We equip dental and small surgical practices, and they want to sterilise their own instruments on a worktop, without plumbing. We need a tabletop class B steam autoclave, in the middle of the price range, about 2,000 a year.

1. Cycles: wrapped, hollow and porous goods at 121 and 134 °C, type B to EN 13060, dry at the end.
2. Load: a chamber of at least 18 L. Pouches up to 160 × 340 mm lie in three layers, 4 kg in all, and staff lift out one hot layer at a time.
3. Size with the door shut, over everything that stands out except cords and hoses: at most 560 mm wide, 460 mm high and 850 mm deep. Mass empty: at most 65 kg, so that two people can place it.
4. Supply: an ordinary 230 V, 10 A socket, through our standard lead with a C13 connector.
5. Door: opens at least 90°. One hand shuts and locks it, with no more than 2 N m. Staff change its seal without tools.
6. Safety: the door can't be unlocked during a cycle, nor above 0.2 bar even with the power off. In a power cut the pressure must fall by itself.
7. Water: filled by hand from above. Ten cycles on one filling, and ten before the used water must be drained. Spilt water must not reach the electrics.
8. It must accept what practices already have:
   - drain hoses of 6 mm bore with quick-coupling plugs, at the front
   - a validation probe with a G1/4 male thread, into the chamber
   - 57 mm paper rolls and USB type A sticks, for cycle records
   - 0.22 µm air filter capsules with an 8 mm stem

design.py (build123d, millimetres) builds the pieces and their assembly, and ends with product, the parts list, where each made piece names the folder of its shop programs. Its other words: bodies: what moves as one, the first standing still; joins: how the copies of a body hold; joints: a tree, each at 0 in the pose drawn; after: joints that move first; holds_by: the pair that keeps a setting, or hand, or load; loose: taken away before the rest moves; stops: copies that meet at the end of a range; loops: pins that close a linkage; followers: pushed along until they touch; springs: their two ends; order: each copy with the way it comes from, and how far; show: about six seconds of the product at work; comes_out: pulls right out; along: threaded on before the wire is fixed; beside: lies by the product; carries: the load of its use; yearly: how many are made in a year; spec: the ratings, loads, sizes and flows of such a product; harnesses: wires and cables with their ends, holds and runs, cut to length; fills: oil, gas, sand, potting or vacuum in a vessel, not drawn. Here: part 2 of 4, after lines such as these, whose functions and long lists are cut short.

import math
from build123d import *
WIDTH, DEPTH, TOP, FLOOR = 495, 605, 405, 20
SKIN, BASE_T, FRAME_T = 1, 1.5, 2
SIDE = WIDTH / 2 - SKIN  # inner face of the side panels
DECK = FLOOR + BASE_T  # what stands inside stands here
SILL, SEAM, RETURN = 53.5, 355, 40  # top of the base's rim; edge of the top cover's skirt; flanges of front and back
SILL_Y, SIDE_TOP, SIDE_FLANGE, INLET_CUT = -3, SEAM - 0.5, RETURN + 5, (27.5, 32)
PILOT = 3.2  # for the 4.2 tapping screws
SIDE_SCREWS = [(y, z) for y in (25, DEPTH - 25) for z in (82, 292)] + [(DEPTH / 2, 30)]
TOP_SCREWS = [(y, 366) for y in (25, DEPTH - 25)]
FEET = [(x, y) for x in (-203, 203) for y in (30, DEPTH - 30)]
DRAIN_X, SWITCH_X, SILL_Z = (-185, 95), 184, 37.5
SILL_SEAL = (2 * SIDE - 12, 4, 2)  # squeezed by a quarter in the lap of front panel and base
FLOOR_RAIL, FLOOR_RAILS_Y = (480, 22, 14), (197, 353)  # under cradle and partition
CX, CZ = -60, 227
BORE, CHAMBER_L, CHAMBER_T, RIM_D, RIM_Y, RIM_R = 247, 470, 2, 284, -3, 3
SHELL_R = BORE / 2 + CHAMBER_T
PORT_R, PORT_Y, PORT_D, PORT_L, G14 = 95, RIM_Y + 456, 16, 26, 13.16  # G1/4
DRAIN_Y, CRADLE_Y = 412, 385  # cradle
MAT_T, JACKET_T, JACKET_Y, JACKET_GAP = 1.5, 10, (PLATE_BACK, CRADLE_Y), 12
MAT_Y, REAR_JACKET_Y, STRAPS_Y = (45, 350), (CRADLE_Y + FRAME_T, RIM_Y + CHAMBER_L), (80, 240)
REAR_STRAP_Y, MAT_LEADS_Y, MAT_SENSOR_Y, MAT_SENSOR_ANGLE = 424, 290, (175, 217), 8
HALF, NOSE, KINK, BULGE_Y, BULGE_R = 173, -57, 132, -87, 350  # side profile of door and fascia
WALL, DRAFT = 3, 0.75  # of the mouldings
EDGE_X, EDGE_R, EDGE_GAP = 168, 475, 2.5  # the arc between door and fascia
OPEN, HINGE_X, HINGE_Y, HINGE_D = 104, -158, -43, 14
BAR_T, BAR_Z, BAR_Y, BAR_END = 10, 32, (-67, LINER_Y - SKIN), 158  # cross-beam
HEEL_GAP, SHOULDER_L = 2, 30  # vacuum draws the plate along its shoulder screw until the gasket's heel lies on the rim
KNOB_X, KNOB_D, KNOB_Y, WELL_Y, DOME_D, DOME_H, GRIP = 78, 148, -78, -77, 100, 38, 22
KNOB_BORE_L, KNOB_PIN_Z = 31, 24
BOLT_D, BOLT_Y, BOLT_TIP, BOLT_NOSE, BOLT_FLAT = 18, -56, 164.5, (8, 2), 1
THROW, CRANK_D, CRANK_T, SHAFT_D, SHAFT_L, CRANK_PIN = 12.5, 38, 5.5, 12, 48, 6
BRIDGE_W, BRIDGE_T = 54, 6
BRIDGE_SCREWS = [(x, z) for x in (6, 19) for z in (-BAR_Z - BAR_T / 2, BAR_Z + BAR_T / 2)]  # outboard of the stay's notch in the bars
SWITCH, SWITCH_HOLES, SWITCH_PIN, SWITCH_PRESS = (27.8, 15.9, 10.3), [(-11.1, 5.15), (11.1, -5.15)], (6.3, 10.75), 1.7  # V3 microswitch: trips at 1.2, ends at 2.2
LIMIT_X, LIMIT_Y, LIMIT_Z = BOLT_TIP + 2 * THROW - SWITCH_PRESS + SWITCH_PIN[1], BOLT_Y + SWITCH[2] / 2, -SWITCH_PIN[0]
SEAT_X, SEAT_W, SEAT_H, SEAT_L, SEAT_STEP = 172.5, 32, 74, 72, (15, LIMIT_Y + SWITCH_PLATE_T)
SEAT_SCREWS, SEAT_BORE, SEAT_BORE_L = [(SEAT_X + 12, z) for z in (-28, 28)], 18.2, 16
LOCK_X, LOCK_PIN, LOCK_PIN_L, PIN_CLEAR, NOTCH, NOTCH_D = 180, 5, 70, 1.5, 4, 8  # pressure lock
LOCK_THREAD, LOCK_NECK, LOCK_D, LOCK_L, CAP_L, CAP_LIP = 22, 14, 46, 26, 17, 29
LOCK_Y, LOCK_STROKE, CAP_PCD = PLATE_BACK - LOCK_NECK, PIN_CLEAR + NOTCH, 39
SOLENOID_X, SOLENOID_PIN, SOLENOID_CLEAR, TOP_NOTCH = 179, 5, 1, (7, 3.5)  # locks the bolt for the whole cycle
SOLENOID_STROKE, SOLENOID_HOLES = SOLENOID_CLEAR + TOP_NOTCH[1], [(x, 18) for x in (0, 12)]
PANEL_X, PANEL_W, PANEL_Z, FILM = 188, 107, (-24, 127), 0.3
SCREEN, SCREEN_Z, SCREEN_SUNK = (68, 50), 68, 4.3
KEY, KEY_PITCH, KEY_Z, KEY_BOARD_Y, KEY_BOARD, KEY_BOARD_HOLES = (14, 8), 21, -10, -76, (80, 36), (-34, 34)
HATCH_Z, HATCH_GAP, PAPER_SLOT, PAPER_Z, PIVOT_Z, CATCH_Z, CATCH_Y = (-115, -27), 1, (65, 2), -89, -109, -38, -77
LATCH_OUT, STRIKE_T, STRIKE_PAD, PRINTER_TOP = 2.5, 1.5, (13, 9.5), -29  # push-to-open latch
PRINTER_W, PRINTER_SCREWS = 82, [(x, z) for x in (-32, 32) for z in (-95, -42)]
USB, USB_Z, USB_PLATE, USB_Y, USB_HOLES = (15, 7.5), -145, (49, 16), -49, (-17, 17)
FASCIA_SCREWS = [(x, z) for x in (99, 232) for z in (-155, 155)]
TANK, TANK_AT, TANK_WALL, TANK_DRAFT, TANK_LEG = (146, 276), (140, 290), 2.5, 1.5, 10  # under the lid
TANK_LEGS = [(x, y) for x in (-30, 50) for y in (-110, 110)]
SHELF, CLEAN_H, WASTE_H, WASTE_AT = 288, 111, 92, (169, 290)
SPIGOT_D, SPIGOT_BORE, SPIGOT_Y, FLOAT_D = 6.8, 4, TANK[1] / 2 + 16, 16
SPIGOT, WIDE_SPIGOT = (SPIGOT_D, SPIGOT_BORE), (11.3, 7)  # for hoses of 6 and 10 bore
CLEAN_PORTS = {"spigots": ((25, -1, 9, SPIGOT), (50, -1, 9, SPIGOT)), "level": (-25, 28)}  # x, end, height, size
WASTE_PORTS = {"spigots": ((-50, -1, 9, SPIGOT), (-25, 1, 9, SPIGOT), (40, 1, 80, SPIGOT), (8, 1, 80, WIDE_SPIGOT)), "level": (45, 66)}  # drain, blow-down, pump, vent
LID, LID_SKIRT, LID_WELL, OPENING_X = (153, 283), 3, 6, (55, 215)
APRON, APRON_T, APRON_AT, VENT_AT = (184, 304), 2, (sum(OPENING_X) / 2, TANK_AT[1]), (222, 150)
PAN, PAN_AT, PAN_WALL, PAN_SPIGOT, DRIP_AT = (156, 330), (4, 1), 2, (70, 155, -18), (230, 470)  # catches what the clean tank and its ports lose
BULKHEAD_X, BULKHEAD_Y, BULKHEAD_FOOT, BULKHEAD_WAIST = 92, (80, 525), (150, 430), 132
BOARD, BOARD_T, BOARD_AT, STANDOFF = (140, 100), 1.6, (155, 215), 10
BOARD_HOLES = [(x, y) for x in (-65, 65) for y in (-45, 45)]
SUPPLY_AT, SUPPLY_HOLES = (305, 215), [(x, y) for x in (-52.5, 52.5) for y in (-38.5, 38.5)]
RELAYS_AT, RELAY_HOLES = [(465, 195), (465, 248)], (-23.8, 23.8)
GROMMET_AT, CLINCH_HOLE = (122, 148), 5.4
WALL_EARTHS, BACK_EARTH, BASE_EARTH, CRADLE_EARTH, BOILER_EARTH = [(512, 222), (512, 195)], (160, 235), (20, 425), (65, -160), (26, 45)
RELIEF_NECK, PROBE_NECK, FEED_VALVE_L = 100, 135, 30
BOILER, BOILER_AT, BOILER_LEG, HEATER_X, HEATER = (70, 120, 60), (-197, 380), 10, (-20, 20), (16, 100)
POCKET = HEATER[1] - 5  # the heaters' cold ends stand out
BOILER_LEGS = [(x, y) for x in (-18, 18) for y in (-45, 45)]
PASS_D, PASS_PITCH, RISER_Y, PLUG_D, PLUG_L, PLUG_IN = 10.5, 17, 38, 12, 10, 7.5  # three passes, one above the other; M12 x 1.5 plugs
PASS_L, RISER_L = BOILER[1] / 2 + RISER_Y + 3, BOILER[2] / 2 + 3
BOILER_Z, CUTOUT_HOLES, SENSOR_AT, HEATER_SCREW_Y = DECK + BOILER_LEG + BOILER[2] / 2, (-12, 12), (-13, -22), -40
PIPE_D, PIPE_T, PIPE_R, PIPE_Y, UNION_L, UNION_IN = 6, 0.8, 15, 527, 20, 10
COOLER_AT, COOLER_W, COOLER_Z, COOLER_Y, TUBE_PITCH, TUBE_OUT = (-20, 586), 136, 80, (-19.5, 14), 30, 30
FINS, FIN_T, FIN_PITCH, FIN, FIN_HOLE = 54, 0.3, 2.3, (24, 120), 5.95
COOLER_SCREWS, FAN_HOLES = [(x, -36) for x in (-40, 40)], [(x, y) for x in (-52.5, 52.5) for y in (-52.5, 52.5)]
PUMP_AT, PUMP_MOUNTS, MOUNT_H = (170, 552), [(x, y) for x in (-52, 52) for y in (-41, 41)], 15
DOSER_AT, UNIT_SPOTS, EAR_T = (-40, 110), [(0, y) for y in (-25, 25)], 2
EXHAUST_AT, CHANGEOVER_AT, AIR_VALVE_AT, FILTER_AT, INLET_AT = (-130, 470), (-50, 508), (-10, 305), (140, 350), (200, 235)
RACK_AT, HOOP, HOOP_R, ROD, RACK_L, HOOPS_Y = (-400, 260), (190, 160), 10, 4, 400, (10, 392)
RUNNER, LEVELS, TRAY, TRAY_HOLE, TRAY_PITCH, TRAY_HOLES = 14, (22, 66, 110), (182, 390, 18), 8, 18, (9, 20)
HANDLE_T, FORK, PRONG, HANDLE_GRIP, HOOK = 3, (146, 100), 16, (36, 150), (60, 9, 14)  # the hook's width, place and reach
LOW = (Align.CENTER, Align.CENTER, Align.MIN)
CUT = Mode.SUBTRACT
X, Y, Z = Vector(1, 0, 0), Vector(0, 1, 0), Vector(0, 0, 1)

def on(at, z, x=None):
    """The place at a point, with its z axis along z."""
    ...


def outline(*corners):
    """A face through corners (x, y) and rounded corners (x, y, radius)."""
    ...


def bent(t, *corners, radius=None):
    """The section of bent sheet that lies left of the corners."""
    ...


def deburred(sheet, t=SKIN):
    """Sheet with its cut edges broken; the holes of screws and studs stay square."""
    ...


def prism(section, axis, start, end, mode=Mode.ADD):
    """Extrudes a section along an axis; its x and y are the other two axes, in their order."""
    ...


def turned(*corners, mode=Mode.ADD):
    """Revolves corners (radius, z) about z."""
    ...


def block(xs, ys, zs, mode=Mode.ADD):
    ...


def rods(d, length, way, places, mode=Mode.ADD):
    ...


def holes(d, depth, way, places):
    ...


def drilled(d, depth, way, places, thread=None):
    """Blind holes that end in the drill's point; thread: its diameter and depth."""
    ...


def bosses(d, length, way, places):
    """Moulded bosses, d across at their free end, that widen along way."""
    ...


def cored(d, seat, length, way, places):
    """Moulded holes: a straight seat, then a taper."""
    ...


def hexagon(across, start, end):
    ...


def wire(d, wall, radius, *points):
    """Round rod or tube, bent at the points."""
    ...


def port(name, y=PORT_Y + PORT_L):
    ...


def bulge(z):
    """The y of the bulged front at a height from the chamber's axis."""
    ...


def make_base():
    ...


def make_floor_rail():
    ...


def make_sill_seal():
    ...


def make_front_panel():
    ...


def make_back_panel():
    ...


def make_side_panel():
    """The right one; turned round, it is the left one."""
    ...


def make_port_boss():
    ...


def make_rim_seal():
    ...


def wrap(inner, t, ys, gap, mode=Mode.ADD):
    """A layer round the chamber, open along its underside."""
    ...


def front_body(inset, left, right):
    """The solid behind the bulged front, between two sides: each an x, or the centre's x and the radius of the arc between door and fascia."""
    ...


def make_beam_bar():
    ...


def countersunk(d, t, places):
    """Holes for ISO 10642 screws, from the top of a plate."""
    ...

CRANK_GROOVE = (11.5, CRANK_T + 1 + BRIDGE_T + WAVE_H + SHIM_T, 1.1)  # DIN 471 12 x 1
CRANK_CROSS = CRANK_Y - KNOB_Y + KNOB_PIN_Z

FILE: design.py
def make_crank():
    r, (d, start, width) = SHAFT_D / 2 - 0.025, CRANK_GROOVE
    with BuildPart() as crank:
        turned((0, 0), (CRANK_D / 2, 0), (CRANK_D / 2, CRANK_T), (r, CRANK_T), (r, start), (d / 2, start), (d / 2, start + width), (r, start + width),
               (r, SHAFT_L - 0.8), (r - 0.8, SHAFT_L), (0, SHAFT_L))
        holes(CRANK_PIN - 0.03, CRANK_T, Z, [(-THROW, 0, 0)])
        holes(4, 2 * SHAFT_D, X, [(-SHAFT_D, 0, CRANK_CROSS)])
    return crank.part


def make_crank_bridge():
    with BuildPart() as bridge:
        with BuildSketch():
            RectangleRounded(BRIDGE_W, 2 * (BAR_Z + BAR_T + 6), 5)
            Circle(7, mode=CUT)  # H7 for the bush
        extrude(amount=BRIDGE_T)
        countersunk(5, BRIDGE_T, BRIDGE_SCREWS)
    return bridge.part


def knob_body(inset):
    """A shallow cone with a dome, scooped at both sides of the grip."""
    foot = 9
    ball = ((DOME_D / 2) ** 2 + (DOME_H - foot) ** 2) / (2 * (DOME_H - foot))
    with BuildPart(mode=Mode.PRIVATE) as body:
        with BuildSketch(Plane.XZ) as section:
            with Locations((0, DOME_H - ball)):
                Circle(ball - inset)
            add(outline((0, -1), (DOME_D, -1), (DOME_D, 60), (0, 60)), mode=Mode.INTERSECT)
            add(outline((0, -1), (KNOB_D / 2 - inset + 0.05, -1), (KNOB_D / 2 - inset - 0.15, 4.5 - inset, 1), (0, 19 - inset)))
            fillet(section.vertices().sort_by_distance((DOME_D / 2, foot))[0], WALL / 2 + inset)
        revolve(axis=Axis.Z)
        for s in (-1, 1):
            prism(outline((s * (GRIP / 2 - inset - 1), 45), (s * (GRIP / 2 - inset + 1), 17 - inset, 4 + inset), (s * 60, 17 - inset), (s * 60, 45)), "Y", -60, 60, CUT)
            if inset:  # the hollow's corners
                dome = body.faces().filter_by(GeomType.SPHERE).edges()
                fillet([e for e in body.edges(Select.NEW) if e in dome], inset / 2)
    return body.part


def knob_moulding():
    with BuildPart(mode=Mode.PRIVATE) as knob:
        add(knob_body(0))
        add(knob_body(WALL), mode=CUT)
        block((-80, 80), (-80, 80), (-2, 0), CUT)
        bosses(18, DOME_H - 2.5, Z, [(0, 0, 0)])
        cored(SHAFT_D - 0.5, 1, DOME_H - 3, Z, [(0, 0, 0)])
    return knob.part


def make_knob():
    with BuildPart() as knob:
        add(knob_moulding())
        drilled(SHAFT_D, KNOB_BORE_L, Z, [(0, 0, 0)])
        holes(4, 40, X, [(-20, 0, KNOB_PIN_Z)])  # for the spring pin
    return knob.part


# Fascia

def fascia_body(inset):
    return front_body(inset, (CX + EDGE_X - EDGE_R, EDGE_R), WIDTH / 2)


def on_bulge(z, sunk=0):
    """The plane that touches the bulge at a height, in the middle of the control panel."""
    out = Vector(0, bulge(z) - BULGE_Y - BULGE_R, z).normalized()
    return Plane(Vector(PANEL_X, bulge(z), z) - out * sunk, x_dir=X, z_dir=out)


KEYS_X = [PANEL_X + k * KEY_PITCH for k in (-1, 0, 1)]
CHIN = Vector(0, NOSE - bulge(KINK), KINK - HALF - NOSE * math.tan(math.radians(DRAFT))).normalized()  # down the slope under the bulge
USB_PLANE = Plane(Vector(PANEL_X, bulge(KINK), -KINK) + CHIN * (USB_Z + KINK) / CHIN.Z, x_dir=X, z_dir=CHIN.cross(X))


def panel_windows():
    """The display's window and the keys' holes, seen from the front."""
    with BuildSketch(mode=Mode.PRIVATE) as windows:
        with Locations((PANEL_X, SCREEN_Z)):
            RectangleRounded(*SCREEN, 2)
        with Locations(*[(x, KEY_Z) for x in KEYS_X]):
            Ellipse(KEY[0] / 2 + 0.4, KEY[1] / 2 + 0.4)
    return windows.sketch


def hatch_outline(grow):
    low, high = HATCH_Z[0] - 2 * grow, HATCH_Z[1] + grow / 2
    return outline(*[(PANEL_X + s * (PANEL_W / 2 - HATCH_GAP + grow), z, 2 + grow) for s, z in ((-1, low), (1, low), (1, high), (-1, high))])


def make_fascia():
    with BuildPart() as fascia:
        add(fascia_body(0))
        add(fascia_body(WALL), mode=CUT)
        with BuildSketch(on_bulge(SCREEN_Z, SCREEN_SUNK)):  # the display's seat
            RectangleRounded(SCREEN[0] + 6, SCREEN[1] + 7, 4)
        extrude(amount=2.5, dir=-Y)
        for d, y, pilot, spots in ((9, 0, 5, FASCIA_SCREWS), (6, KEY_BOARD_Y, 2.3, [(PANEL_X + x, KEY_Z) for x in KEY_BOARD_HOLES]), (6, USB_Y, 2.3, [(PANEL_X + x, USB_Z) for x in USB_HOLES])):
            length = y - (bulge(KEY_Z) + 1.5 if y == KEY_BOARD_Y else NOSE)
            bosses(d, length, -Y, [(x, y, z) for x, z in spots])
            cored(pilot, min(8, length - 2), length - 1, -Y, [(x, y, z) for x, z in spots])
        prism(panel_windows(), "Y", -100, -60, CUT)
        prism(hatch_outline(HATCH_GAP), "Y", -100, -55, CUT)
        with Locations((PANEL_X, NOSE, USB_Z)):
            Box(USB[0], 20, USB[1], mode=CUT)
        holes(SEAT_BORE + 5, 10, X, [(CX + EDGE_X - 3, BOLT_Y, 0)])
    return fascia.part


def bulge_layer(inner, outer):
    """The layer between two distances in front of the bulge."""
    with Locations(on((0, BULGE_Y + BULGE_R, 0), X)):
        Cylinder(BULGE_R + outer, 300, align=LOW, rotation=(0, 0, 90), mode=Mode.INTERSECT)
        Cylinder(BULGE_R + inner, 300, align=LOW, rotation=(0, 0, 90), mode=CUT)


def make_overlay():
    with BuildPart() as overlay:
        prism(outline(*[(PANEL_X + s * PANEL_W / 2, PANEL_Z[k], 3) for s, k in ((-1, 0), (1, 0), (1, 1), (-1, 1))]), "Y", -100, -50)
        prism(panel_windows(), "Y", -100, -50, CUT)
        bulge_layer(0, FILM)
    return overlay.part


def make_usb_plate():
    with BuildPart() as plate:
        with BuildSketch():
            RectangleRounded(*USB_PLATE, 2)
            RectangleRounded(USB[0] + 0.5, USB[1] + 0.5, 0.5, mode=CUT)
        extrude(amount=FILM)
    return plate.part


KEY_H, KEY_SOCKET = 6, 3.5


def make_key():
    with BuildPart() as key:
        with BuildSketch():
            Ellipse(KEY[0] / 2 + 1.2, KEY[1] / 2 + 1.2)
        extrude(amount=1.2)
        for z, less in ((1.2, 0), (KEY_H, 0.15)):
            with BuildSketch(Plane.XY.offset(z)):
                Ellipse(KEY[0] / 2 - less, KEY[1] / 2 - less)
        loft()
        holes(3.4, KEY_SOCKET, Z, [(0, 0, 0)])  # grips the switch's stem
        holes(2.4, KEY_SOCKET, Z, [(s * 4.2, 0, 0) for s in (-1, 1)])
    return key.part


PIVOT_Y = bulge(PIVOT_Z) + 6


def make_printer_hatch():
    with BuildPart() as hatch:
        prism(hatch_outline(0), "Y", -100, -50)
        bulge_layer(-WALL + 0.5, 0)
        with Locations((PANEL_X, bulge(PAPER_Z), PAPER_Z)):
            Box(PAPER_SLOT[0], 20, PAPER_SLOT[1], mode=CUT)
        for s in (-1, 1):
            with BuildPart():  # knuckle
                plan = ((0.1, -10), (2.8, -10), (2.5, 5), (0.4, 5))
                prism(outline(*[(PANEL_X + s * (PRINTER_W / 2 + x), PIVOT_Y + y) for x, y in plan]), "Z", *HATCH_Z)
                prism(outline((bulge(PIVOT_Z - 4.5) + 1, PIVOT_Z - 4.5), (PIVOT_Y + 4, PIVOT_Z - 4, 3.5), (PIVOT_Y + 4, PIVOT_Z + 4, 3.5), (bulge(PIVOT_Z + 12) + 1, PIVOT_Z + 12)),
                      "X", 0, WIDTH, Mode.INTERSECT)
        holes(3.2, PANEL_W, X, [(PANEL_X - PANEL_W / 2, PIVOT_Y, PIVOT_Z)])
        pad = [(PANEL_X, CATCH_Y - LATCH_OUT - STRIKE_T, CATCH_Z)]  # for the latch's strike
        bosses(STRIKE_PAD[0], 2.4, -Y, pad)
        holes(STRIKE_PAD[1], 1.4, -Y, pad)
    return hatch.part


def board(size, spots):
    with BuildPart() as bare:
        with BuildSketch():
            RectangleRounded(*size, 2)
            with Locations(*spots):
                Circle(1.6, mode=CUT)
        extrude(amount=BOARD_T)
    return bare.part


KEY_ROW = -KEY_BOARD[1] / 2 + 8  # the keys' line on their board


KEY_PLUG = ["+5V", "KEY1", "KEY2", "KEY3", "GND"]
PLUGS = {  # the main board's sockets: place, turn and nets. DOOR has 24 V only while the bolt is thrown and the cycle lock is in, and feeds heater relays and dosing pump
    "J1": ((60, -14), 90, ["VIN", "GND"]),
    "J2": ((60, 14), 90, ["DOOR", "BOILER", "DOOR", "MAT"]),
    "J3": ((44, -41), 0, ["+24V", "VACUUM"]),
    "J4": ((14, -41), 0, ["+24V", "FAN", "+24V", "AIR", "+24V", "CHANGE", "+24V", "EXHAUST"]),
    "J5": ((-20, -41), 0, ["DOOR", "DOSE"]),
    "J6": ((-44, -41), 0, ["T_BOILER", "GND", "T_MAT", "GND"]),
    "J7": ((20, 41), 0, ["T_CHAMBER", "GND", "+5V", "PRESSURE", "GND"]),
    "J8": ((-36, 41), 0, ["CLEAN", "GND", "WASTE", "GND"]),
    "J9": ((-61, 4), 90, [*KEY_PLUG, "+5V", "LCD_TX", "LCD_RX", "GND", "+5V", "USB_TX", "USB_RX", "GND", "+24V", "PRINT", "GND",
                          "+24V", "THROWN", "+24V", "LOCK", "THROWN", "DOOR"]),
}


def make_key_board():
    return board(KEY_BOARD, [(x, KEY_ROW) for x in KEY_BOARD_HOLES])


def make_main_board():
    return board(BOARD, BOARD_HOLES)


# Water and steam

def tank_body(height, inset):
    with BuildPart(mode=Mode.PRIVATE) as body:
        with BuildSketch(Plane.XY.offset(height)):
            RectangleRounded(TANK[0] - 2 * inset, TANK[1] - 2 * inset, 14 - inset)
        extrude(amount=inset - height, taper=TANK_DRAFT)
        fillet(body.faces().sort_by(Axis.Z)[0].edges(), 4 - inset)
    return body.part


def tank_end(height, z):
    """The y of a tank's end wall."""
    return TANK[1] / 2 - (height - z) * math.tan(math.radians(TANK_DRAFT))


def tank(height, spigots, level):
    with BuildPart() as shell:
        add(tank_body(height, 0))
        for x, end, z, (d, bore) in spigots:
            bosses(d, 21, -Y * end, [(x, end * SPIGOT_Y, z)])  # a slide forms them, so they have no barb
        add(tank_body(height, TANK_WALL), mode=CUT)
        for x, end, z, (d, bore) in spigots:
            cored(bore, 1, 24, -Y * end, [(x, end * SPIGOT_Y, z)])
        holes(FLOAT_D, 24, Y, [(level[0], -SPIGOT_Y, level[1])])
        bosses(8, TANK_LEG, Z, [(*p, -TANK_LEG) for p in TANK_LEGS])
        holes(2.7, TANK_LEG, Z, [(*p, -TANK_LEG) for p in TANK_LEGS])
    return shell.part


def make_clean_tank():
    return tank(CLEAN_H, **CLEAN_PORTS)


def make_waste_tank():
    return tank(WASTE_H, **WASTE_PORTS)


def pan_body(inset):
    with BuildPart(mode=Mode.PRIVATE) as body:
        with BuildSketch(Plane.XY.offset(TANK_LEG)):
            with Locations(PAN_AT):
                RectangleRounded(PAN[0] - 2 * inset, PAN[1] - 2 * inset, 8 - inset)
        extrude(amount=inset - TANK_LEG, taper=TANK_DRAFT)
        fillet(body.faces().sort_by(Axis.Z)[0].edges(), 3 - inset)
    return body.part


def make_drip_pan():
    """The clean tank's legs pass through its four chimneys, and its floor holds them down."""
    with BuildPart() as pan:
        add(pan_body(0))
        bosses(SPIGOT_D, 1 - PAN_SPIGOT[2], Z, [PAN_SPIGOT])
        add(pan_body(PAN_WALL), mode=CUT)
        bosses(12.5, TANK_LEG - 1, -Z, [(*p, TANK_LEG) for p in TANK_LEGS])
        cored(9, 1, TANK_LEG, Z, [(*p, 0) for p in TANK_LEGS])
        cored(SPIGOT_BORE, 1, PAN_WALL - PAN_SPIGOT[2], Z, [PAN_SPIGOT])
    return pan.part


def lid_body(inset):
    """What lies under the lid's upper face, or so far below it."""
    with BuildPart(mode=Mode.PRIVATE) as body:
        with BuildSketch(Plane.XY.offset(-20)):
            RectangleRounded(LID[0] + 1 - 2 * inset, LID[1] + 1 - 2 * inset, 18 - inset)
        extrude(amount=20 + TANK_WALL - inset, taper=TANK_DRAFT)
        fillet(body.faces().sort_by(Axis.Z)[-1].edges(), 2.8 - inset)
        with BuildSketch(Plane.XY.offset(TANK_WALL)):
            RectangleRounded(TANK[0] - 12 + 2 * inset, TANK[1] - 12 + 2 * inset, 10 + inset)
        extrude(amount=-TANK_WALL - LID_WELL - inset, taper=20, mode=CUT)
    return body.part


def make_tank_lid():
    with BuildPart() as lid:
        add(lid_body(0))
        add(lid_body(TANK_WALL), mode=CUT)
        with BuildSketch(Plane.XY.offset(-LID_SKIRT)):
            RectangleRounded(LID[0] + 9, LID[1] + 9, 18)
            RectangleRounded(*TANK, 14, mode=CUT)
        extrude(amount=-20, mode=CUT)
    return lid.part


APRON_WINDOW = (TANK[0] - 2, TANK[1] - 2, 13)


def make_tank_apron():
    """Stuck under the top cover, it wipes the tank and keeps spilt water off the electrics."""
    with BuildPart() as apron:
        with BuildSketch():
            with Locations((APRON_AT[0] - TANK_AT[0], 0)):
                RectangleRounded(*APRON, 20)
            RectangleRounded(*APRON_WINDOW, mode=CUT)
        extrude(amount=APRON_T)
    return apron.part


FEED, OUTLET = (Vector(0, s * BOILER[1] / 2, s * PASS_PITCH) for s in (-1, 1))
PASSES = [(FEED, Y), (Vector(0, FEED.Y, 0), Y), (OUTLET, -Y)]
RISERS = [(Vector(0, s * RISER_Y, -s * BOILER[2] / 2), Z * s) for s in (1, -1)]
PLUGGED = [PASSES[1], *RISERS]


def make_steam_generator():
    """Water floods the lowest pass, and steam leaves by the highest; the plugs come out for descaling."""
    w, length, h = BOILER
    with BuildPart() as boiler:
        Box(*BOILER)
        for mouths, depth in ((PASSES, PASS_L), (RISERS, RISER_L)):
            for mouth, inward in mouths:
                drilled(PASS_D, depth, inward, [mouth])
        for mouth, inward in PLUGGED:
            holes(PLUG_D, PLUG_L, inward, [mouth])
        for mouth, inward in PASSES[::2]:
            drilled(11.8, 14, inward, [mouth], (G14, 11))  # G1/4
        drilled(HEATER[0] - 0.25, POCKET + 1, Y, [(x, -length / 2, 0) for x in HEATER_X], (HEATER[0] + 0.03, POCKET))
        holes(4, h / 2, -Z, [(x, HEATER_SCREW_Y, h / 2) for x in HEATER_X])
        drilled(3.3, 11, Z, [(*p, -h / 2) for p in BOILER_LEGS], (4, 9.5))
        drilled(2.5, 9, -Z, [(x, 0, h / 2) for x in CUTOUT_HOLES], (3, 7))
        drilled(5, 9, -Z, [(*SENSOR_AT, h / 2)], (6, 7.5))
        drilled(3.3, 11, -Z, [(*BOILER_EARTH, h / 2)], (4, 9.5))
    return boiler.part


LAGGING_HOLE = 7


def make_lagging():
    w, length, h = BOILER[0] / 2 + JACKET_T, BOILER[1] / 2, BOILER[2] / 2
    with BuildPart() as felt:
        prism(bent(JACKET_T, (-w, h), (-w, -h - JACKET_T), (w, -h - JACKET_T), (w, h)), "Y", -length, length)
        holes(LAGGING_HOLE, JACKET_T, -Z, [(*p, -h) for p in BOILER_LEGS])
    return felt.part


VESSEL = Pos(CX, 0, CZ)
STEAM_FROM = Vector(*BOILER_AT, BOILER_Z) + OUTLET
STEAM_TO = VESSEL.position + port("steam")
STEAM_PIPE = [STEAM_FROM + Y * (UNION_L - UNION_IN), *(Vector(p.X, PIPE_Y, p.Z) for p in (STEAM_FROM, STEAM_TO)), STEAM_TO + Y * (UNION_L - UNION_IN)]


def make_steam_pipe():
    return wire(PIPE_D, PIPE_T, PIPE_R, *STEAM_PIPE)


def u_tube(d, wall, *legs):
    """A half turn about the origin's z axis, with its two legs along -x."""
    with BuildPart() as tube:
        with BuildLine() as path:
            Line((-legs[0], -TUBE_PITCH / 2), (0, -TUBE_PITCH / 2))
            CenterArc((0, 0), TUBE_PITCH / 2, -90, 180)
            Line((0, TUBE_PITCH / 2), (-legs[1], TUBE_PITCH / 2))
        with BuildSketch(Plane((-legs[0], -TUBE_PITCH / 2), z_dir=X)):
            Circle(d / 2)
            Circle(d / 2 - wall, mode=CUT)
        sweep(path=path.wire())
    return tube.part


HAIRPIN_LEGS, RETURN_BEND = (COOLER_W + 3 + TUBE_OUT, COOLER_W + 3 + 10), (7.5, 0.7, 12, 12)
TUBES_Z = [(k - 1.5) * TUBE_PITCH for k in range(4)]


def make_hairpin():
    return u_tube(PIPE_D, PIPE_T, *HAIRPIN_LEGS)


def make_return_bend():
    return u_tube(*RETURN_BEND)


def make_fin_pack():
    with BuildPart() as fins:
        with Locations(*[(0, 0, k * FIN_PITCH) for k in range(FINS)]):
            Box(*FIN, FIN_T, align=LOW)
        for s in (-1, 1):
            block((-FIN[0] / 2, FIN[0] / 2), (s * FIN[1] / 2, s * (FIN[1] / 2 - FIN_T)), (0, (FINS - 1) * FIN_PITCH))
        rods(FIN_HOLE + 2 * FIN_T, (FINS - 1) * FIN_PITCH, Z, [(0, y, 0) for y in TUBES_Z])  # collars
        holes(FIN_HOLE, FINS * FIN_PITCH, Z, [(0, y, 0) for y in TUBES_Z])
    return fins.part


def make_fan_shroud():
    w, (front, back), top = COOLER_W / 2, COOLER_Y, COOLER_Z + 65
    with BuildPart() as shroud:
        prism(bent(BASE_T, (-w, back), (-w, front), (w, front), (w, back)), "Z", 10, top)
        prism(bent(BASE_T, (front - 26, 0), (front + BASE_T, 0), (front + BASE_T, 10)), "X", 8 - w, w - 8)
        holes(114, BASE_T, Y, [(0, front, COOLER_Z)])
        holes(PILOT, BASE_T, Y, [(x, front, COOLER_Z + z) for x, z in FAN_HOLES])
        holes(PIPE_D + 0.2, COOLER_W, X, [(-w, 0, COOLER_Z + z) for z in TUBES_Z])
        holes(PILOT, BASE_T, Z, [(*p, 0) for p in COOLER_SCREWS])
    return shroud.part


# Rack

HOOP_PATH = [(0.05, 0, 0), *[(s * HOOP[0] / 2, 0, k * HOOP[1]) for s, k in ((1, 0), (1, 1), (-1, 1), (-1, 0))], (-0.05, 0, 0)]


def make_rack_hoop():
    return wire(ROD, 0, HOOP_R, *HOOP_PATH)


def make_rack_runner():
    with BuildPart() as runner:
        prism(bent(SKIN, (-RUNNER, 0), (0, 0), (0, RUNNER)), "Y", -RACK_L / 2, RACK_L / 2)
    return runner.part


def make_rack_stop():
    with BuildPart() as stop:
        Cylinder(ROD / 2, HOOP[1] + ROD, align=LOW)
    return stop.part


def make_tray():
    w, length, h = TRAY[0] / 2, TRAY[1] / 2, TRAY[2]
    with BuildPart() as tray:
        prism(bent(SKIN, (-w, h), (-w, 0), (w, 0), (w, h)), "Y", 3 * SKIN - length, length - 3 * SKIN)
        prism(bent(SKIN, (-length, h), (-length, 0), (length, 0), (length, h)), "X", 3 * SKIN - w, w - 3 * SKIN)
        with GridLocations(TRAY_PITCH, TRAY_PITCH, *TRAY_HOLES):
            Cylinder(TRAY_HOLE / 2, SKIN, align=LOW, mode=CUT)
    return tray.part


def make_tray_handle():
    """Its prongs go under a tray, and its hook over the rim."""
    (w, reach), (grip, length), (wide, at, lip), top = FORK, HANDLE_GRIP, HOOK, HANDLE_T + TRAY[2] + 1
    half = [(grip / 2, -length, 12), (grip / 2, -45, 20), (w / 2, -22, 10), (w / 2, reach, 6), (w / 2 - PRONG, reach, 6), (w / 2 - PRONG, -3, 5)]
    with BuildPart() as handle:
        prism(outline(*half, *[(-x, y, r) for x, y, r in half[::-1]]), "Z", 0, HANDLE_T)
        prism(bent(HANDLE_T, (-5, 0), (at, 0), (at, top), (at + lip, top)), "X", -wide / 2, wide / 2)
    return handle.part


def make_rack_foot():
    """Bought sleeving on a hoop's lower corner; it grips the chamber's wall, so that the rack doesn't roll."""
    with BuildPart() as foot:
        with BuildSketch(Plane.XY.rotated((0, 10, 0))):
            with Locations((HOOP_R, 0)):
                Circle(ROD / 2 + 1)
                Circle(ROD / 2 - 0.05, mode=CUT)
        revolve(axis=Axis.Y, revolution_arc=55)
    return foot.part


# Bought: standard parts

HEADS = {2.9: (5.6, 2.4), 3: (5.6, 2.4), 3.5: (6.6, 2.9), 4: (8, 3.1), 4.2: (8, 3.4)}


def make_pan_screw(d, length):
    across, high = HEADS[d]
    with BuildPart() as screw:
        turned((0, -length), (d / 2, -length), (d / 2, 0), (across / 2, 0), (across / 2, high, 0.55 * high), (0, high))
        with Locations((0, 0, high)), PolarLocations(0, 2, angular_range=180):
            Box(across / 2, d / 5, high, mode=CUT)
    return screw.part


def make_socket_screw(d, length, head=None):
    """A cap screw with a head of that diameter; without one, countersunk."""
    with BuildPart() as screw:
        turned((0, -length), (d / 2, -length), *([(d / 2, 0), (head / 2, 0), (head / 2, d), (0, d)] if head else [(d / 2, -0.62 * d), (1.12 * d, 0), (0, 0)]))
        with BuildSketch(Plane.XY.offset(d if head else 0)):
            RegularPolygon(0.38 * d, 6)
        extrude(amount=-d / 2, mode=CUT)
    return screw.part


def make_sleeve(outside, bore, length):
    with BuildPart() as sleeve:
        Cylinder(outside / 2, length, align=LOW)
        if bore:
            Hole(bore / 2)
    return sleeve.part


def make_nut(across, bore, high):
    with BuildPart() as nut:
        hexagon(across, 0, high)
        Hole(bore / 2)
    return nut.part


def make_round(*corners):
    with BuildPart() as piece:
        turned(*corners)
    return piece.part


def make_bush(bore, length, flange):
    r = bore / 2
    return make_round((r, 1), (flange / 2, 1), (flange / 2, 0), (r + 1, 0), (r + 1, 1 - length), (r, 1 - length))


def make_circlip(groove):
    with BuildPart() as clip:
        with BuildSketch():
            Circle(groove / 2 + 2)
            Circle(groove / 2, mode=CUT)
            Rectangle(groove, 1.5, align=(Align.MIN, Align.CENTER), mode=CUT)
        extrude(amount=1)
    return clip.part


def make_strap(radius):
    """It squeezes the felt of a jacket of that radius."""
    bore = 2 * (radius + JACKET_T - 1.5)
    return make_sleeve(bore + 0.6, bore, 8)


def make_grommet(hole, bore, t):
    r, lip = hole / 2, hole / 2 + 2.5
    return make_round((bore / 2, -1.5), (lip, -1.5), (lip, 0), (r, 0), (r, t), (lip, t), (lip, t + 1.5), (bore / 2, t + 1.5))


def make_clinch_nut():
    return make_round((2, -0.9), (CLINCH_HOLE / 2, -0.9), (CLINCH_HOLE / 2, 0), (3.95, 0), (3.95, 2), (2, 2))


def make_shoulder_screw():
    with BuildPart() as screw:
        turned((0, -13), (4, -13), (4, 0), (5, 0), (5, SHOULDER_L), (8, SHOULDER_L), (8, SHOULDER_L + 7), (0, SHOULDER_L + 7))
        with BuildSketch(Plane.XY.offset(SHOULDER_L + 7)):
            RegularPolygon(2.5, 6, major_radius=False)
        extrude(amount=-4.2, mode=CUT)
    return screw.part


# Bought: water and steam

def make_port_unit(across, *body, bore=0):
    """A unit with a G1/4 stud, a hexagon and a round body."""
    with BuildPart() as unit:
        turned((0, -9), (G14 / 2, -9), (G14 / 2, 5), *body, (0, body[-1][1]))
        hexagon(across, 0, 6)
        if bore:
            holes(bore, 12, Z, [(0, 0, -9)])
    return unit.part


def make_inline_unit(length, bore):
    """G1/4 male to G1/4 female, its hexagon at the outer end."""
    with BuildPart() as unit:
        turned((0, -9), (G14 / 2, -9), (G14 / 2, 0), (9, 0), (9, length), (0, length))
        hexagon(19, length - 12, length)
        holes(G14, 11, -Z, [(0, 0, length)])
        Hole(bore / 2)
    return unit.part


def make_union():
    with BuildPart() as union:
        add(make_port_unit(17, (5, 5), (5, 9)))
        hexagon(12, 9, UNION_L)
        holes(PIPE_D, UNION_IN, -Z, [(0, 0, UNION_L)])
        Hole(2)
    return union.part


CONNECTOR_OUT, THROTTLE_L, FILTER_TAIL, VENT_TAIL = 20, 23, 26, 28


def make_tube_connector():
    with BuildPart() as connector:
        Cylinder(5, 2 * CONNECTOR_OUT - UNION_IN - 2, align=LOW)
        for z in (0, CONNECTOR_OUT):
            hexagon(12, z, z + UNION_IN)
            holes(PIPE_D, UNION_IN, Z, [(0, 0, z)])
        Hole(2)
    return connector.part


def make_throttle():
    with BuildPart() as throttle:
        turned((0, -6), (4, -6), (4, 1), (SPIGOT_D / 2, 1), (SPIGOT_D / 2, THROTTLE_L), (0, THROTTLE_L))
        hexagon(12, 0, 5)
        Hole(0.5)
        holes(SPIGOT_BORE, THROTTLE_L, Z, [(0, 0, -4)])
    return throttle.part


def make_taper_plug():
    with BuildPart() as plug:
        Cylinder(PLUG_D / 2, PLUG_L, align=LOW)
        with BuildSketch(Plane.XY.offset(PLUG_L)):
            RegularPolygon(3, 6, major_radius=False)
        extrude(amount=-5, mode=CUT)
    return plug.part


def make_filter_socket():
    with BuildPart() as socket:
        turned((0, -16), (5, -16), (5, -14), (6, -14), (6, -9), (7, -9), (7, 1), (0, 1))
        hexagon(19, 0, 4)
        hexagon(12, -FILTER_TAIL, -16)
        Hole(2)
        holes(8.2, 16, -Z, [(0, 0, 4)])
        holes(10.4, 2, Z, [(0, 0, 0)])  # the O-ring is squeezed by a fifth
    return socket.part


def make_vent_socket():
    r, bore = (d / 2 for d in WIDE_SPIGOT)
    with BuildPart() as socket:
        turned((0, -VENT_TAIL), (r, -VENT_TAIL), (r, -9), (8, -9), (8, 1), (r, 1), (r, 22), (0, 22))
        hexagon(22, 0, 4)
        Hole(bore)
    return socket.part


ELBOW = (24, 11)  # mouth: out from the stud, above its seat


def make_elbow():
    with BuildPart() as elbow:
        add(make_port_unit(19, (7, 5), (7, 18)))
        rods(12, ELBOW[0], X, [(0, 0, ELBOW[1])])
        holes(4, ELBOW[0], X, [(0, 0, ELBOW[1])])
        holes(4, ELBOW[1] + 11, Z, [(0, 0, -9)])
    return elbow.part


def make_relief_valve():
    with BuildPart() as valve:
        add(make_port_unit(19, (9, 5), (9, 44, 2), (2, 44), (2, 51), bore=7))
        holes(5, 20, X, [(-10, 0, 37)])
        with Locations(on((0, 0, 58), X)):
            Torus(9, 1)
    return valve.part


def make_chamber_probe():
    with BuildPart() as probe:
        add(make_port_unit(17, (5, 5), (5, 24)))
        rods(4, PORT_L + 15, -Z, [(0, 0, 0)])
    return probe.part


VALVE_PORT, VALVE_TOP, VALVE_LEADS = (32, 15), (16, 72), (0, -15, 45)


def ears(spots):
    """The foot of a bought unit, with a hole at each spot."""
    for x, y in spots:
        block((x - 8, x + 8), (0, y + math.copysign(6, y)), (0, EAR_T))
    holes(4.5, EAR_T, Z, spots)


def make_valve(ways):
    with BuildPart() as valve:
        block((-15, 15), (-13, 13), (0, 24))
        rods(13, 2 * VALVE_PORT[0], X, [(-VALVE_PORT[0], 0, VALVE_PORT[1])])
        rods(12, 66 + 12 * (ways == 3), Z, [(0, 0, 0)])
        block((-15, 15), (-15, 15), (26, 62))
        if ways == 3:
            rods(12, VALVE_TOP[0], X, [(0, 0, VALVE_TOP[1])])
            holes(8, 8, -X, [(VALVE_TOP[0], 0, VALVE_TOP[1])])
        ears(UNIT_SPOTS)
    return valve.part


DOSER_PORT, DOSER_LEADS = (52, 26), (0, -18, 26)


def make_dosing_pump():
    with BuildPart() as pump:
        block((-20, 20), (-14, 14), (0, 12))
        rods(36, 56, X, [(-28, 0, DOSER_PORT[1])])
        rods(13, 68, X, [(-34, 0, DOSER_PORT[1])])
        rods(SPIGOT_D, 2 * DOSER_PORT[0], X, [(-DOSER_PORT[0], 0, DOSER_PORT[1])])
        rods(13, 12, X, [(DOSER_PORT[0] - 12, 0, DOSER_PORT[1])])  # the outlet's compression nut
        ears(UNIT_SPOTS)
    return pump.part


PUMP_IN, PUMP_OUT, PUMP_LEADS = Vector(-86, -14, 75), Vector(39, -46, 75), Vector(0, 0, 68)


def make_vacuum_pump():
    with BuildPart() as pump:
        block((-62, 62), (-34, 34), (0, 10))
        rods(60, 60, X, [(-30, 0, 38)])
        for s in (-1, 1):
            block((s * 28, s * 64), (-30, 30), (8, 64))
            block((s * 22, s * 68), (-28, 28), (64, 88))
        rods(8, 44, X, [(-22, 18, 78)])  # from the first head to the second
        rods(SPIGOT_D, 20, X, [PUMP_IN])
        rods(13, 12, X, [PUMP_IN])  # the inlet's compression nut
        rods(SPIGOT_D, 20, Y, [PUMP_OUT])
        ears(PUMP_MOUNTS)
    return pump.part


def make_fan():
    with BuildPart() as fan:
        with BuildSketch(Plane.XY, Plane.XY.offset(21)):
            RectangleRounded(120, 120, 6)
        extrude(amount=4)
        Cylinder(59.8, 25, align=LOW)
        Hole(57.8)
        Cylinder(21, 24, align=LOW)
        with PolarLocations(39, 4):
            Box(40, 4, 3, align=LOW)
        with Locations((0, 0, 14)), PolarLocations(37, 7):
            Box(36, 26, 1.2, rotation=(38, 0, 0))
        holes(4.3, 25, Z, [(*p, 0) for p in FAN_HOLES])
    return fan.part


COUPLING_TAIL = 26


def make_drain_coupling():
    with BuildPart() as coupling:
        turned((2, -COUPLING_TAIL), (SPIGOT_D / 2, -COUPLING_TAIL), (SPIGOT_D / 2, -9), (7, -9), (7, 0), (9, 0), (9, 12), (11, 12), (11, 29), (10.2, 30), (9, 30), (9, 28),
               (8.2, 28), (8.2, 32), (6.3, 32), (5.5, 31), (5.5, 14), (2, 14))
        hexagon(19, 0, 6)
        holes(4, 6, Z, [(0, 0, 0)])
        with Locations((0, 0, 18)), PolarLocations(11.2, 20):
            Cylinder(0.7, 12, align=LOW, mode=CUT)
    return coupling.part


MAT_LEADS = Vector(-8, MAT_LEADS_Y, -SHELL_R - 8)


def make_heating_mat():
    with BuildPart() as mat:
        wrap(SHELL_R, MAT_T, MAT_Y, JACKET_GAP / 2)
        block((-12, -4), (MAT_LEADS_Y - 15, MAT_LEADS_Y + 15), (MAT_LEADS.Z, -SHELL_R - 0.1))  # its leads
        block((-8, 8), MAT_SENSOR_Y, (SHELL_R + 0.5, SHELL_R + 9))  # its cut-out and sensor, on the dry top, under a foam cap
    return mat.part


# Bought: electrics

def make_cutout():
    with BuildPart() as cutout:
        with BuildSketch():
            SlotOverall(32, 8)
            Circle(9.5)
        extrude(amount=1)
        Cylinder(7.5, 13, align=LOW)
        with Locations((0, -6, 13), (0, 6, 13)):
            Box(6.3, 0.8, 9, align=LOW)
        holes(3.4, 1, Z, [(x, 0, 0) for x in CUTOUT_HOLES])
    return cutout.part


SUPPLY_SCREWS = {name: Vector(56, -40.75 + 9.5 * k, 17) for k, name in enumerate(("L", "N", "PE", "-V", "-V2", "+V", "+V2"))}


def make_power_supply():
    with BuildPart() as supply:
        block((-64.5, 47.5), (-48.5, 48.5), (0, 30))
        block((47.5, 64.5), (-48.5, 48.5), (0, 3))
        block((47.5, 62.5), (-46, 22), (0, 17))
        with Locations((-8.5, 0, 30)), GridLocations(12, 12, 8, 7):
            Cylinder(3, 2, mode=CUT)
        holes(3, 2, Z, [(*p, 0) for p in SUPPLY_HOLES])  # a screw may enter 2 at most
    return supply.part


RELAY_SCREW = (24.3, 12.7, 14)


def make_relay():
    with BuildPart() as relay:
        Box(60, 45, 3, align=LOW)
        Box(37, 44, 23, align=LOW)
        with Locations((0, -RELAY_SCREW[1]), (0, RELAY_SCREW[1])):
            Box(59, 14, RELAY_SCREW[2], align=LOW)
        holes(4.5, 3, Z, [(x, 0, 0) for x in RELAY_HOLES])
    return relay.part


INLET_TABS = {"L": (-7, 3, -32), "N": (7, 3, -32), "PE": (0, 7, -32)}

def make_mains_inlet():
    with BuildPart() as inlet:
        Box(31, 36, 3, align=LOW)
        block((-13.55, 13.55), (-15.8, 15.8), (-24, 0))
        prism(outline((-12.3, -3.3), (12.3, -3.3), (12.3, 8.3), (7.3, 13.3), (-7.3, 13.3), (-12.3, 8.3)), "Z", -13.5, 3, CUT)
        prism(outline((-13.2, -1.1), (-14.7, -1.1), (-13.2, -8)), "Y", -4, 4)
        prism(outline((13.2, -1.1), (14.7, -1.1), (13.2, -8)), "Y", -4, 4)
        with Locations(*INLET_TABS.values()):
            Box(0.8, 6.3, 12, align=LOW)
        with Locations(*[(x, y, -14) for x, y, z in INLET_TABS.values()]):
            Box(2, 4, 15.5, align=LOW)
        block((-4, 4), (-8, -6), (1.5, 3), CUT)  # notch of the fuse drawer
    return inlet.part


ROCKER_TABS = [(x, y, -26) for x in (0, 10) for y in (-5.5, 5.5)]


def make_switch_housing():
    with BuildPart() as housing:
        Box(31, 25, 2.2, align=LOW)
        block((-14.1, 14.1), (-10.85, 10.85), (-17, 0))
        for s in (-1, 1):
            prism(outline((s * 14.05, -0.8), (s * 14.8, -3.4), (s * 14.05, -11)), "Y", -4.8, 4.8)
        block((-13.1, 13.1), (-10.15, 10.15), (-5.6, 3), CUT)
        holes(1.3, 21.2, Y, [(0, -10.6, 1.1)])
        with Locations(*ROCKER_TABS):
            Box(0.8, 6.3, 9, align=LOW)
    return housing.part


def make_switch_rocker():
    with BuildPart() as rocker:
        prism(outline((0, 1.4), (12.4, 3.2), (12.7, -2), (-12.7, -2), (-12.4, 3.2)), "Y", -10, 10)
        rods(1.2, 21.1, Y, [(0, -10.55, 0)])
    return rocker.part


SWITCH_TABS = {"1": (-9, -15, SWITCH[2] / 2), "2": (21, -1.5, SWITCH[2] / 2)}  # common, normally open


def make_limit_case():
    with BuildPart() as case:
        Box(*SWITCH, align=LOW)
        holes(3.1, SWITCH[2], Z, [(*p, 0) for p in SWITCH_HOLES])
        holes(3.4, 6, -Y, [(SWITCH_PIN[0], SWITCH[1] / 2, SWITCH[2] / 2)])
        with Locations((-9, -11.5, SWITCH[2] / 2)):
            Box(0.8, 9, 6.3)
        with Locations(*[(17.4, y, SWITCH[2] / 2) for y in (4.5, -1.5)]):
            Box(9, 0.8, 6.3)
    return case.part


def make_limit_plunger():
    with BuildPart() as plunger:
        rods(3.2, 6, -Y, [(*SWITCH_PIN, SWITCH[2] / 2)])
        fillet(plunger.edges().group_by(Axis.Y)[-1], 1)
    return plunger.part


SOLENOID_LEADS = Vector(10, 10, 30)


def make_cycle_lock():
    with BuildPart() as lock:
        block((-7.5, 18), (-10, 10), (0, 40))
        block((-5, 18), (0, 23), (0, 2))
        holes(SOLENOID_PIN + 0.3, 30, Z, [(0, 0, 0)])
        holes(3.4, 2, Z, SOLENOID_HOLES)
    return lock.part


def make_key_switch():
    with BuildPart() as switch:
        Box(6, 6, 3.5, align=LOW)
        holes(3.6, 1.75, -Z, [(0, 0, 3.5)])
    return switch.part


DISPLAY_LEADS, PRINTER_LEADS, USB_LEADS = Vector(0, 0, -9), Vector(PANEL_X + 20, -30, PRINTER_TOP), Vector(PANEL_X, USB_Y + 24, USB_Z)


def make_display():
    with BuildPart() as display:
        block((-39, 39), (-29, 29), (DISPLAY_LEADS.Z, 0))
    return display.part


ROLL_AT = Vector(PANEL_X, -34, -70)


def make_printer():
    left = PANEL_X - PRINTER_W / 2
    with BuildPart() as printer:
        prism(outline((0, -103), (-60, -103), (CATCH_Y, -50), (CATCH_Y, PRINTER_TOP), (0, PRINTER_TOP)), "X", left, left + PRINTER_W)
        for x in (left, left + PRINTER_W - 10):
            rods(5.6, 10, X, [(x, PIVOT_Y, PIVOT_Z)])
            prism(outline((PIVOT_Y - 2.5, PIVOT_Z), (PIVOT_Y + 2.5, PIVOT_Z), (-56, -102), (-62, -96)), "X", x, x + 10)
        holes(3, PRINTER_W, X, [(left, PIVOT_Y, PIVOT_Z)])
        holes(10, 41, Y, [(PANEL_X, CATCH_Y, CATCH_Z)])  # for the latch
        holes(50, 58, X, [ROLL_AT - X * 29])  # for a 57 mm roll
        block((PANEL_X - 29, PANEL_X + 29), (-80, ROLL_AT.Y), (ROLL_AT.Z - 20, ROLL_AT.Z + 25), CUT)
        holes(4, 9, -Y, [(PANEL_X + x, 0, z) for x, z in PRINTER_SCREWS])
    return printer.part


def make_latch_plunger():
    with BuildPart() as plunger:
        rods(6.5, 28, Z, [(0, 0, LATCH_OUT - 28)])
        chamfer(plunger.edges().sort_by(Axis.Z)[-1], 0.4)
        with BuildSketch(Plane.XY.offset(LATCH_OUT)):  # groove round the magnet
            Circle(2.35)
            Circle(2.05, mode=CUT)
        extrude(amount=-0.5, mode=CUT)
    return plunger.part


def make_latch_strike():
    with BuildPart() as strike:
        rods(15, STRIKE_T, Z, [(0, 0, LATCH_OUT)])
        with Locations(on((0, 0, LATCH_OUT), -Z)):
            CounterSinkHole(1.6, 3, counter_sink_angle=90)
    return strike.part


def make_usb_module():
    with BuildPart() as module:
        block((-7.25, 7.25), (-3.5, 3.5), (0, 10.5))
        block((-21, 21), (-5, 5), (-3, 0))
        block((-12, 12), (-7, 7), (USB_Y - USB_LEADS.Y, 0))
        block((-6.25, 6.25), (-2.55, 2.55), (1.5, 10.5), CUT)  # USB type A
        block((-5.55, 5.55), (0.1, 1.9), (1, 10))
        holes(3.2, 3, -Z, [(x, 0, 0) for x in USB_HOLES])
    return module.part


# Places
HINGE = Pos(HINGE_X, HINGE_Y, 0)
DOOR = VESSEL * HINGE * Rot(0, 0, -OPEN) * HINGE.inverse()
FASCIA = Pos(0, 0, CZ)
CLEAN, WASTE = Pos(*TANK_AT, SHELF + TANK_LEG), Pos(*WASTE_AT, DECK + TANK_LEG)
GENERATOR, COOLER, PUMP = Pos(*BOILER_AT, BOILER_Z), Pos(*COOLER_AT, DECK), Pos(*PUMP_AT, DECK + MOUNT_H)
DOSER, EXHAUST, CHANGEOVER = on((*DOSER_AT, DECK), Z, -X), Pos(*EXHAUST_AT, DECK), Pos(*CHANGEOVER_AT, DECK)
AIR_VALVE, AIR_FILTER = on((AIR_VALVE_AT[0], DEPTH - SKIN, AIR_VALVE_AT[1]), -Y, X), on((FILTER_AT[0], DEPTH, FILTER_AT[1]), Y)
INLET, ROCKER = on((INLET_AT[0], DEPTH, INLET_AT[1]), Y, -X), on((SWITCH_X, SILL_Y, SILL_Z), -Y, X)
FAN = COOLER * on((0, COOLER_Y[0], COOLER_Z), -Y, X)
DRAIN_PORT = VESSEL * on((0, DRAIN_Y, -BORE / 2 - PORT_L), -Z, Y)
LOCK = VESSEL * on((LOCK_X, 0, 0), Y, X)
LOCK_PORT = VESSEL * on((LOCK_X, LOCK_Y + LOCK_L + CAP_L, 0), Y, Vector(-2, 0, -1))
LIMIT = VESSEL * on((LIMIT_X, LIMIT_Y, LIMIT_Z), -Y, Z)
DISPLAY = FASCIA * on_bulge(SCREEN_Z, SCREEN_SUNK).location
RACK = Pos(*RACK_AT, ROD / 2)
RUNNER_X = (HOOP[0] - ROD) / 2


def on_wall(at):
    """A place on the partition's right face."""
    return on((BULKHEAD_X, *at), X, Y)


def on_port(name):
    return VESSEL * on(port(name), Y, X)


def facing(x, y, z):
    """A place that looks to the front."""
    return on((x, y, z), -Y, X)


def float_place(tank_at, height, ports):
    x, z = ports["level"]
    return tank_at * facing(x, -tank_end(height, z + 12), z)


FLOATS = [float_place(CLEAN, CLEAN_H, CLEAN_PORTS), float_place(WASTE, WASTE_H, WASTE_PORTS)]
COUPLINGS = [facing(x, SILL_Y, SILL_Z) for x in DRAIN_X]
FEED_VALVE, LATCH = GENERATOR * facing(*FEED), FASCIA * facing(PANEL_X, CATCH_Y, CATCH_Z)
UNIONS = [on(STEAM_FROM, Y), on_port("steam"), FEED_VALVE * Pos(0, 0, FEED_VALVE_L), on_port("air") * Pos(0, 0, FEED_VALVE_L)]
ELBOWS = [DRAIN_PORT, on_port("lock"), LOCK_PORT]
HEATERS = [GENERATOR * on((x, -BOILER[1] / 2 - 6, 0), Y) for x in HEATER_X]
GENERATOR_TOP = GENERATOR * Pos(0, 0, BOILER[2] / 2)
VENT, DRIP, DRIP_PAN = on((VENT_AT[0], DEPTH, VENT_AT[1]), Y), Pos(*DRIP_AT, FLOOR), Pos(*TANK_AT, SHELF)
SOLENOID, THROTTLE = VESSEL * Pos(SOLENOID_X, BOLT_Y, SEAT_H / 2), CHANGEOVER * on((VALVE_TOP[0], 0, VALVE_TOP[1]), X)
CONNECTORS = [COOLER * on((UNION_IN - COOLER_W / 2 - TUBE_OUT, 0, COOLER_Z + z), -X) for z in (TUBES_Z[3], TUBES_Z[0])]
TRAY_Y = HOOPS_Y[1] + ROD / 2 - TRAY[1] / 2


def spigot(copy, place, ports, k):
    x, side, z, size = ports["spigots"][k]
    return copy, place * on((x, side * SPIGOT_Y, z), Y * side)


CLEAN_TANK, WASTE_TANK = ("Clean tank-1", CLEAN, CLEAN_PORTS), ("Waste tank-1", WASTE, WASTE_PORTS)
NOZZLES = {  # the tips that take silicone hose
    "feed": spigot(*CLEAN_TANK, 0), "clean": spigot(*CLEAN_TANK, 1), "waste": spigot(*WASTE_TANK, 0), "blow-down": spigot(*WASTE_TANK, 1), "pumped": spigot(*WASTE_TANK, 2),
    "doser": ("Dosing pump-1", DOSER * on((-DOSER_PORT[0], 0, DOSER_PORT[1]), -X)), "pump": ("Vacuum pump-1", PUMP * on(PUMP_OUT, -Y)),
    "throttle": ("Throttle-1", THROTTLE * Pos(0, 0, THROTTLE_L)), "pan": ("Drip pan-1", DRIP_PAN * on(PAN_SPIGOT, -Z)),
    **{f"drain {k}": (f"Drain coupling-{k}", place * on(-Z * COUPLING_TAIL, -Z)) for k, place in enumerate(COUPLINGS, 1)},
}
WIDE_NOZZLES = {"breather": spigot(*WASTE_TANK, 3), "vent": ("Vent socket-1", VENT * on(-Z * VENT_TAIL, -Z))}
STUDS = [*[(on_wall(at), FRAME_T) for at in WALL_EARTHS], (facing(BACK_EARTH[0], DEPTH - SKIN, BACK_EARTH[1]), SKIN), (Pos(*BASE_EARTH, DECK), BASE_T),
         (VESSEL * on((CRADLE_EARTH[0], CRADLE_Y + FRAME_T, CRADLE_EARTH[1]), Y, X), FRAME_T)]  # each with its sheet's thickness
EARTHS = [*[place for place, t in STUDS], GENERATOR_TOP * Pos(*BOILER_EARTH, 0)]
RING_TAG, TOOTHED = 0.8, 0.5  # thickness of a ring terminal, and of a toothed washer
PANEL_SCREWS = [on((s * WIDTH / 2, y, z), X * s) for s in (1, -1) for y, z in SIDE_SCREWS + TOP_SCREWS]

if __name__ == "__main__":
    m3x6, m4x8, tapping = make_pan_screw(3, 6), make_pan_screw(4, 8), make_pan_screw(4.2, 9.5)
    small_tapping, m10, insert = make_pan_screw(2.9, 9.5), make_socket_screw(10, 35, 16), make_round((2, 0), (2.5, 0), (2.5, -8), (2, -8))
    side, runner, tray = deburred(make_side_panel()), deburred(make_rack_runner()), deburred(make_tray())
    lid, bar, boss, hairpin, key = make_tank_lid(), make_beam_bar(), make_port_boss(), make_hairpin(), make_key()
    level_switch = make_round((0, -45), (6.5, -45, 2), (6.5, 1.3), (12, 1.3), (12, 6), (4, 6), (4, 12), (0, 12))
    float_seal = make_round((6.25, -5), (FLOAT_D / 2 + 0.25, -5), (FLOAT_D / 2 + 0.25, -0.1), (11, -0.1), (11, 1.3), (6.25, 1.3))
    toothed, m3_washer, clinch, m4_nut = make_sleeve(8, 4.3, TOOTHED), make_sleeve(7, 3.2, 0.5), make_clinch_nut(), make_nut(7, 4, 3.2)
    strainer = make_round((0, -12), (6, -12, 2), (6, 0), (4.35, 0), (4.35, 10), (4, 10), (4, -0.4), (5.6, -0.4), (5.6, -11.6, 1.6), (0, -11.6))
    clip, wide_clip = (Pos(0, 0, -12) * make_sleeve(d + 1.5, d + 0.1, 6) for d in (SPIGOT_D, WIDE_SPIGOT[0]))
    assembly = Compound(children=[
        Pos() * deburred(make_base(), BASE_T),  # Base-1
        *[Pos(0, y, FLOOR - FLOOR_RAIL[2]) * make_floor_rail() for y in FLOOR_RAILS_Y],  # Floor rail
        *[Pos(*p, FLOOR) * make_round((0, 10), (4, 10), (4, 0), (21, 0), (18, -FLOOR, 5), (0, -FLOOR)) for p in FEET],  # Foot
        *[Pos(*p, DECK) * make_nut(13, 8, 6.8) for p in FEET],  # Foot nut
        *[place * make_drain_coupling() for place in COUPLINGS],  # Drain coupling
        *[on((x, SILL_Y + BASE_T, SILL_Z), Y, X) * make_nut(17, 14, 2.5) for x in DRAIN_X],  # Coupling nut
        ROCKER * make_switch_housing(),  # Mains switch-1
        ROCKER * Pos(0, 0, 1.1) * Rot(0, -8, 0) * make_switch_rocker(),  # Rocker-1
        Pos() * deburred(make_front_panel()),  # Front panel-1
        facing(0, 0, SILL - SILL_SEAL[1] / 2) * make_sill_seal(),  # Sill seal-1
        VESSEL * on((0, SKIN, 0), Y) * make_rim_seal(),  # Rim seal-1
        Pos() * deburred(make_back_panel()),  # Back panel-1
        *[place * side for place in (Pos(SIDE, 0, 0), Pos(-SIDE, DEPTH, 0) * Rot(0, 0, 180))],  # Side panel
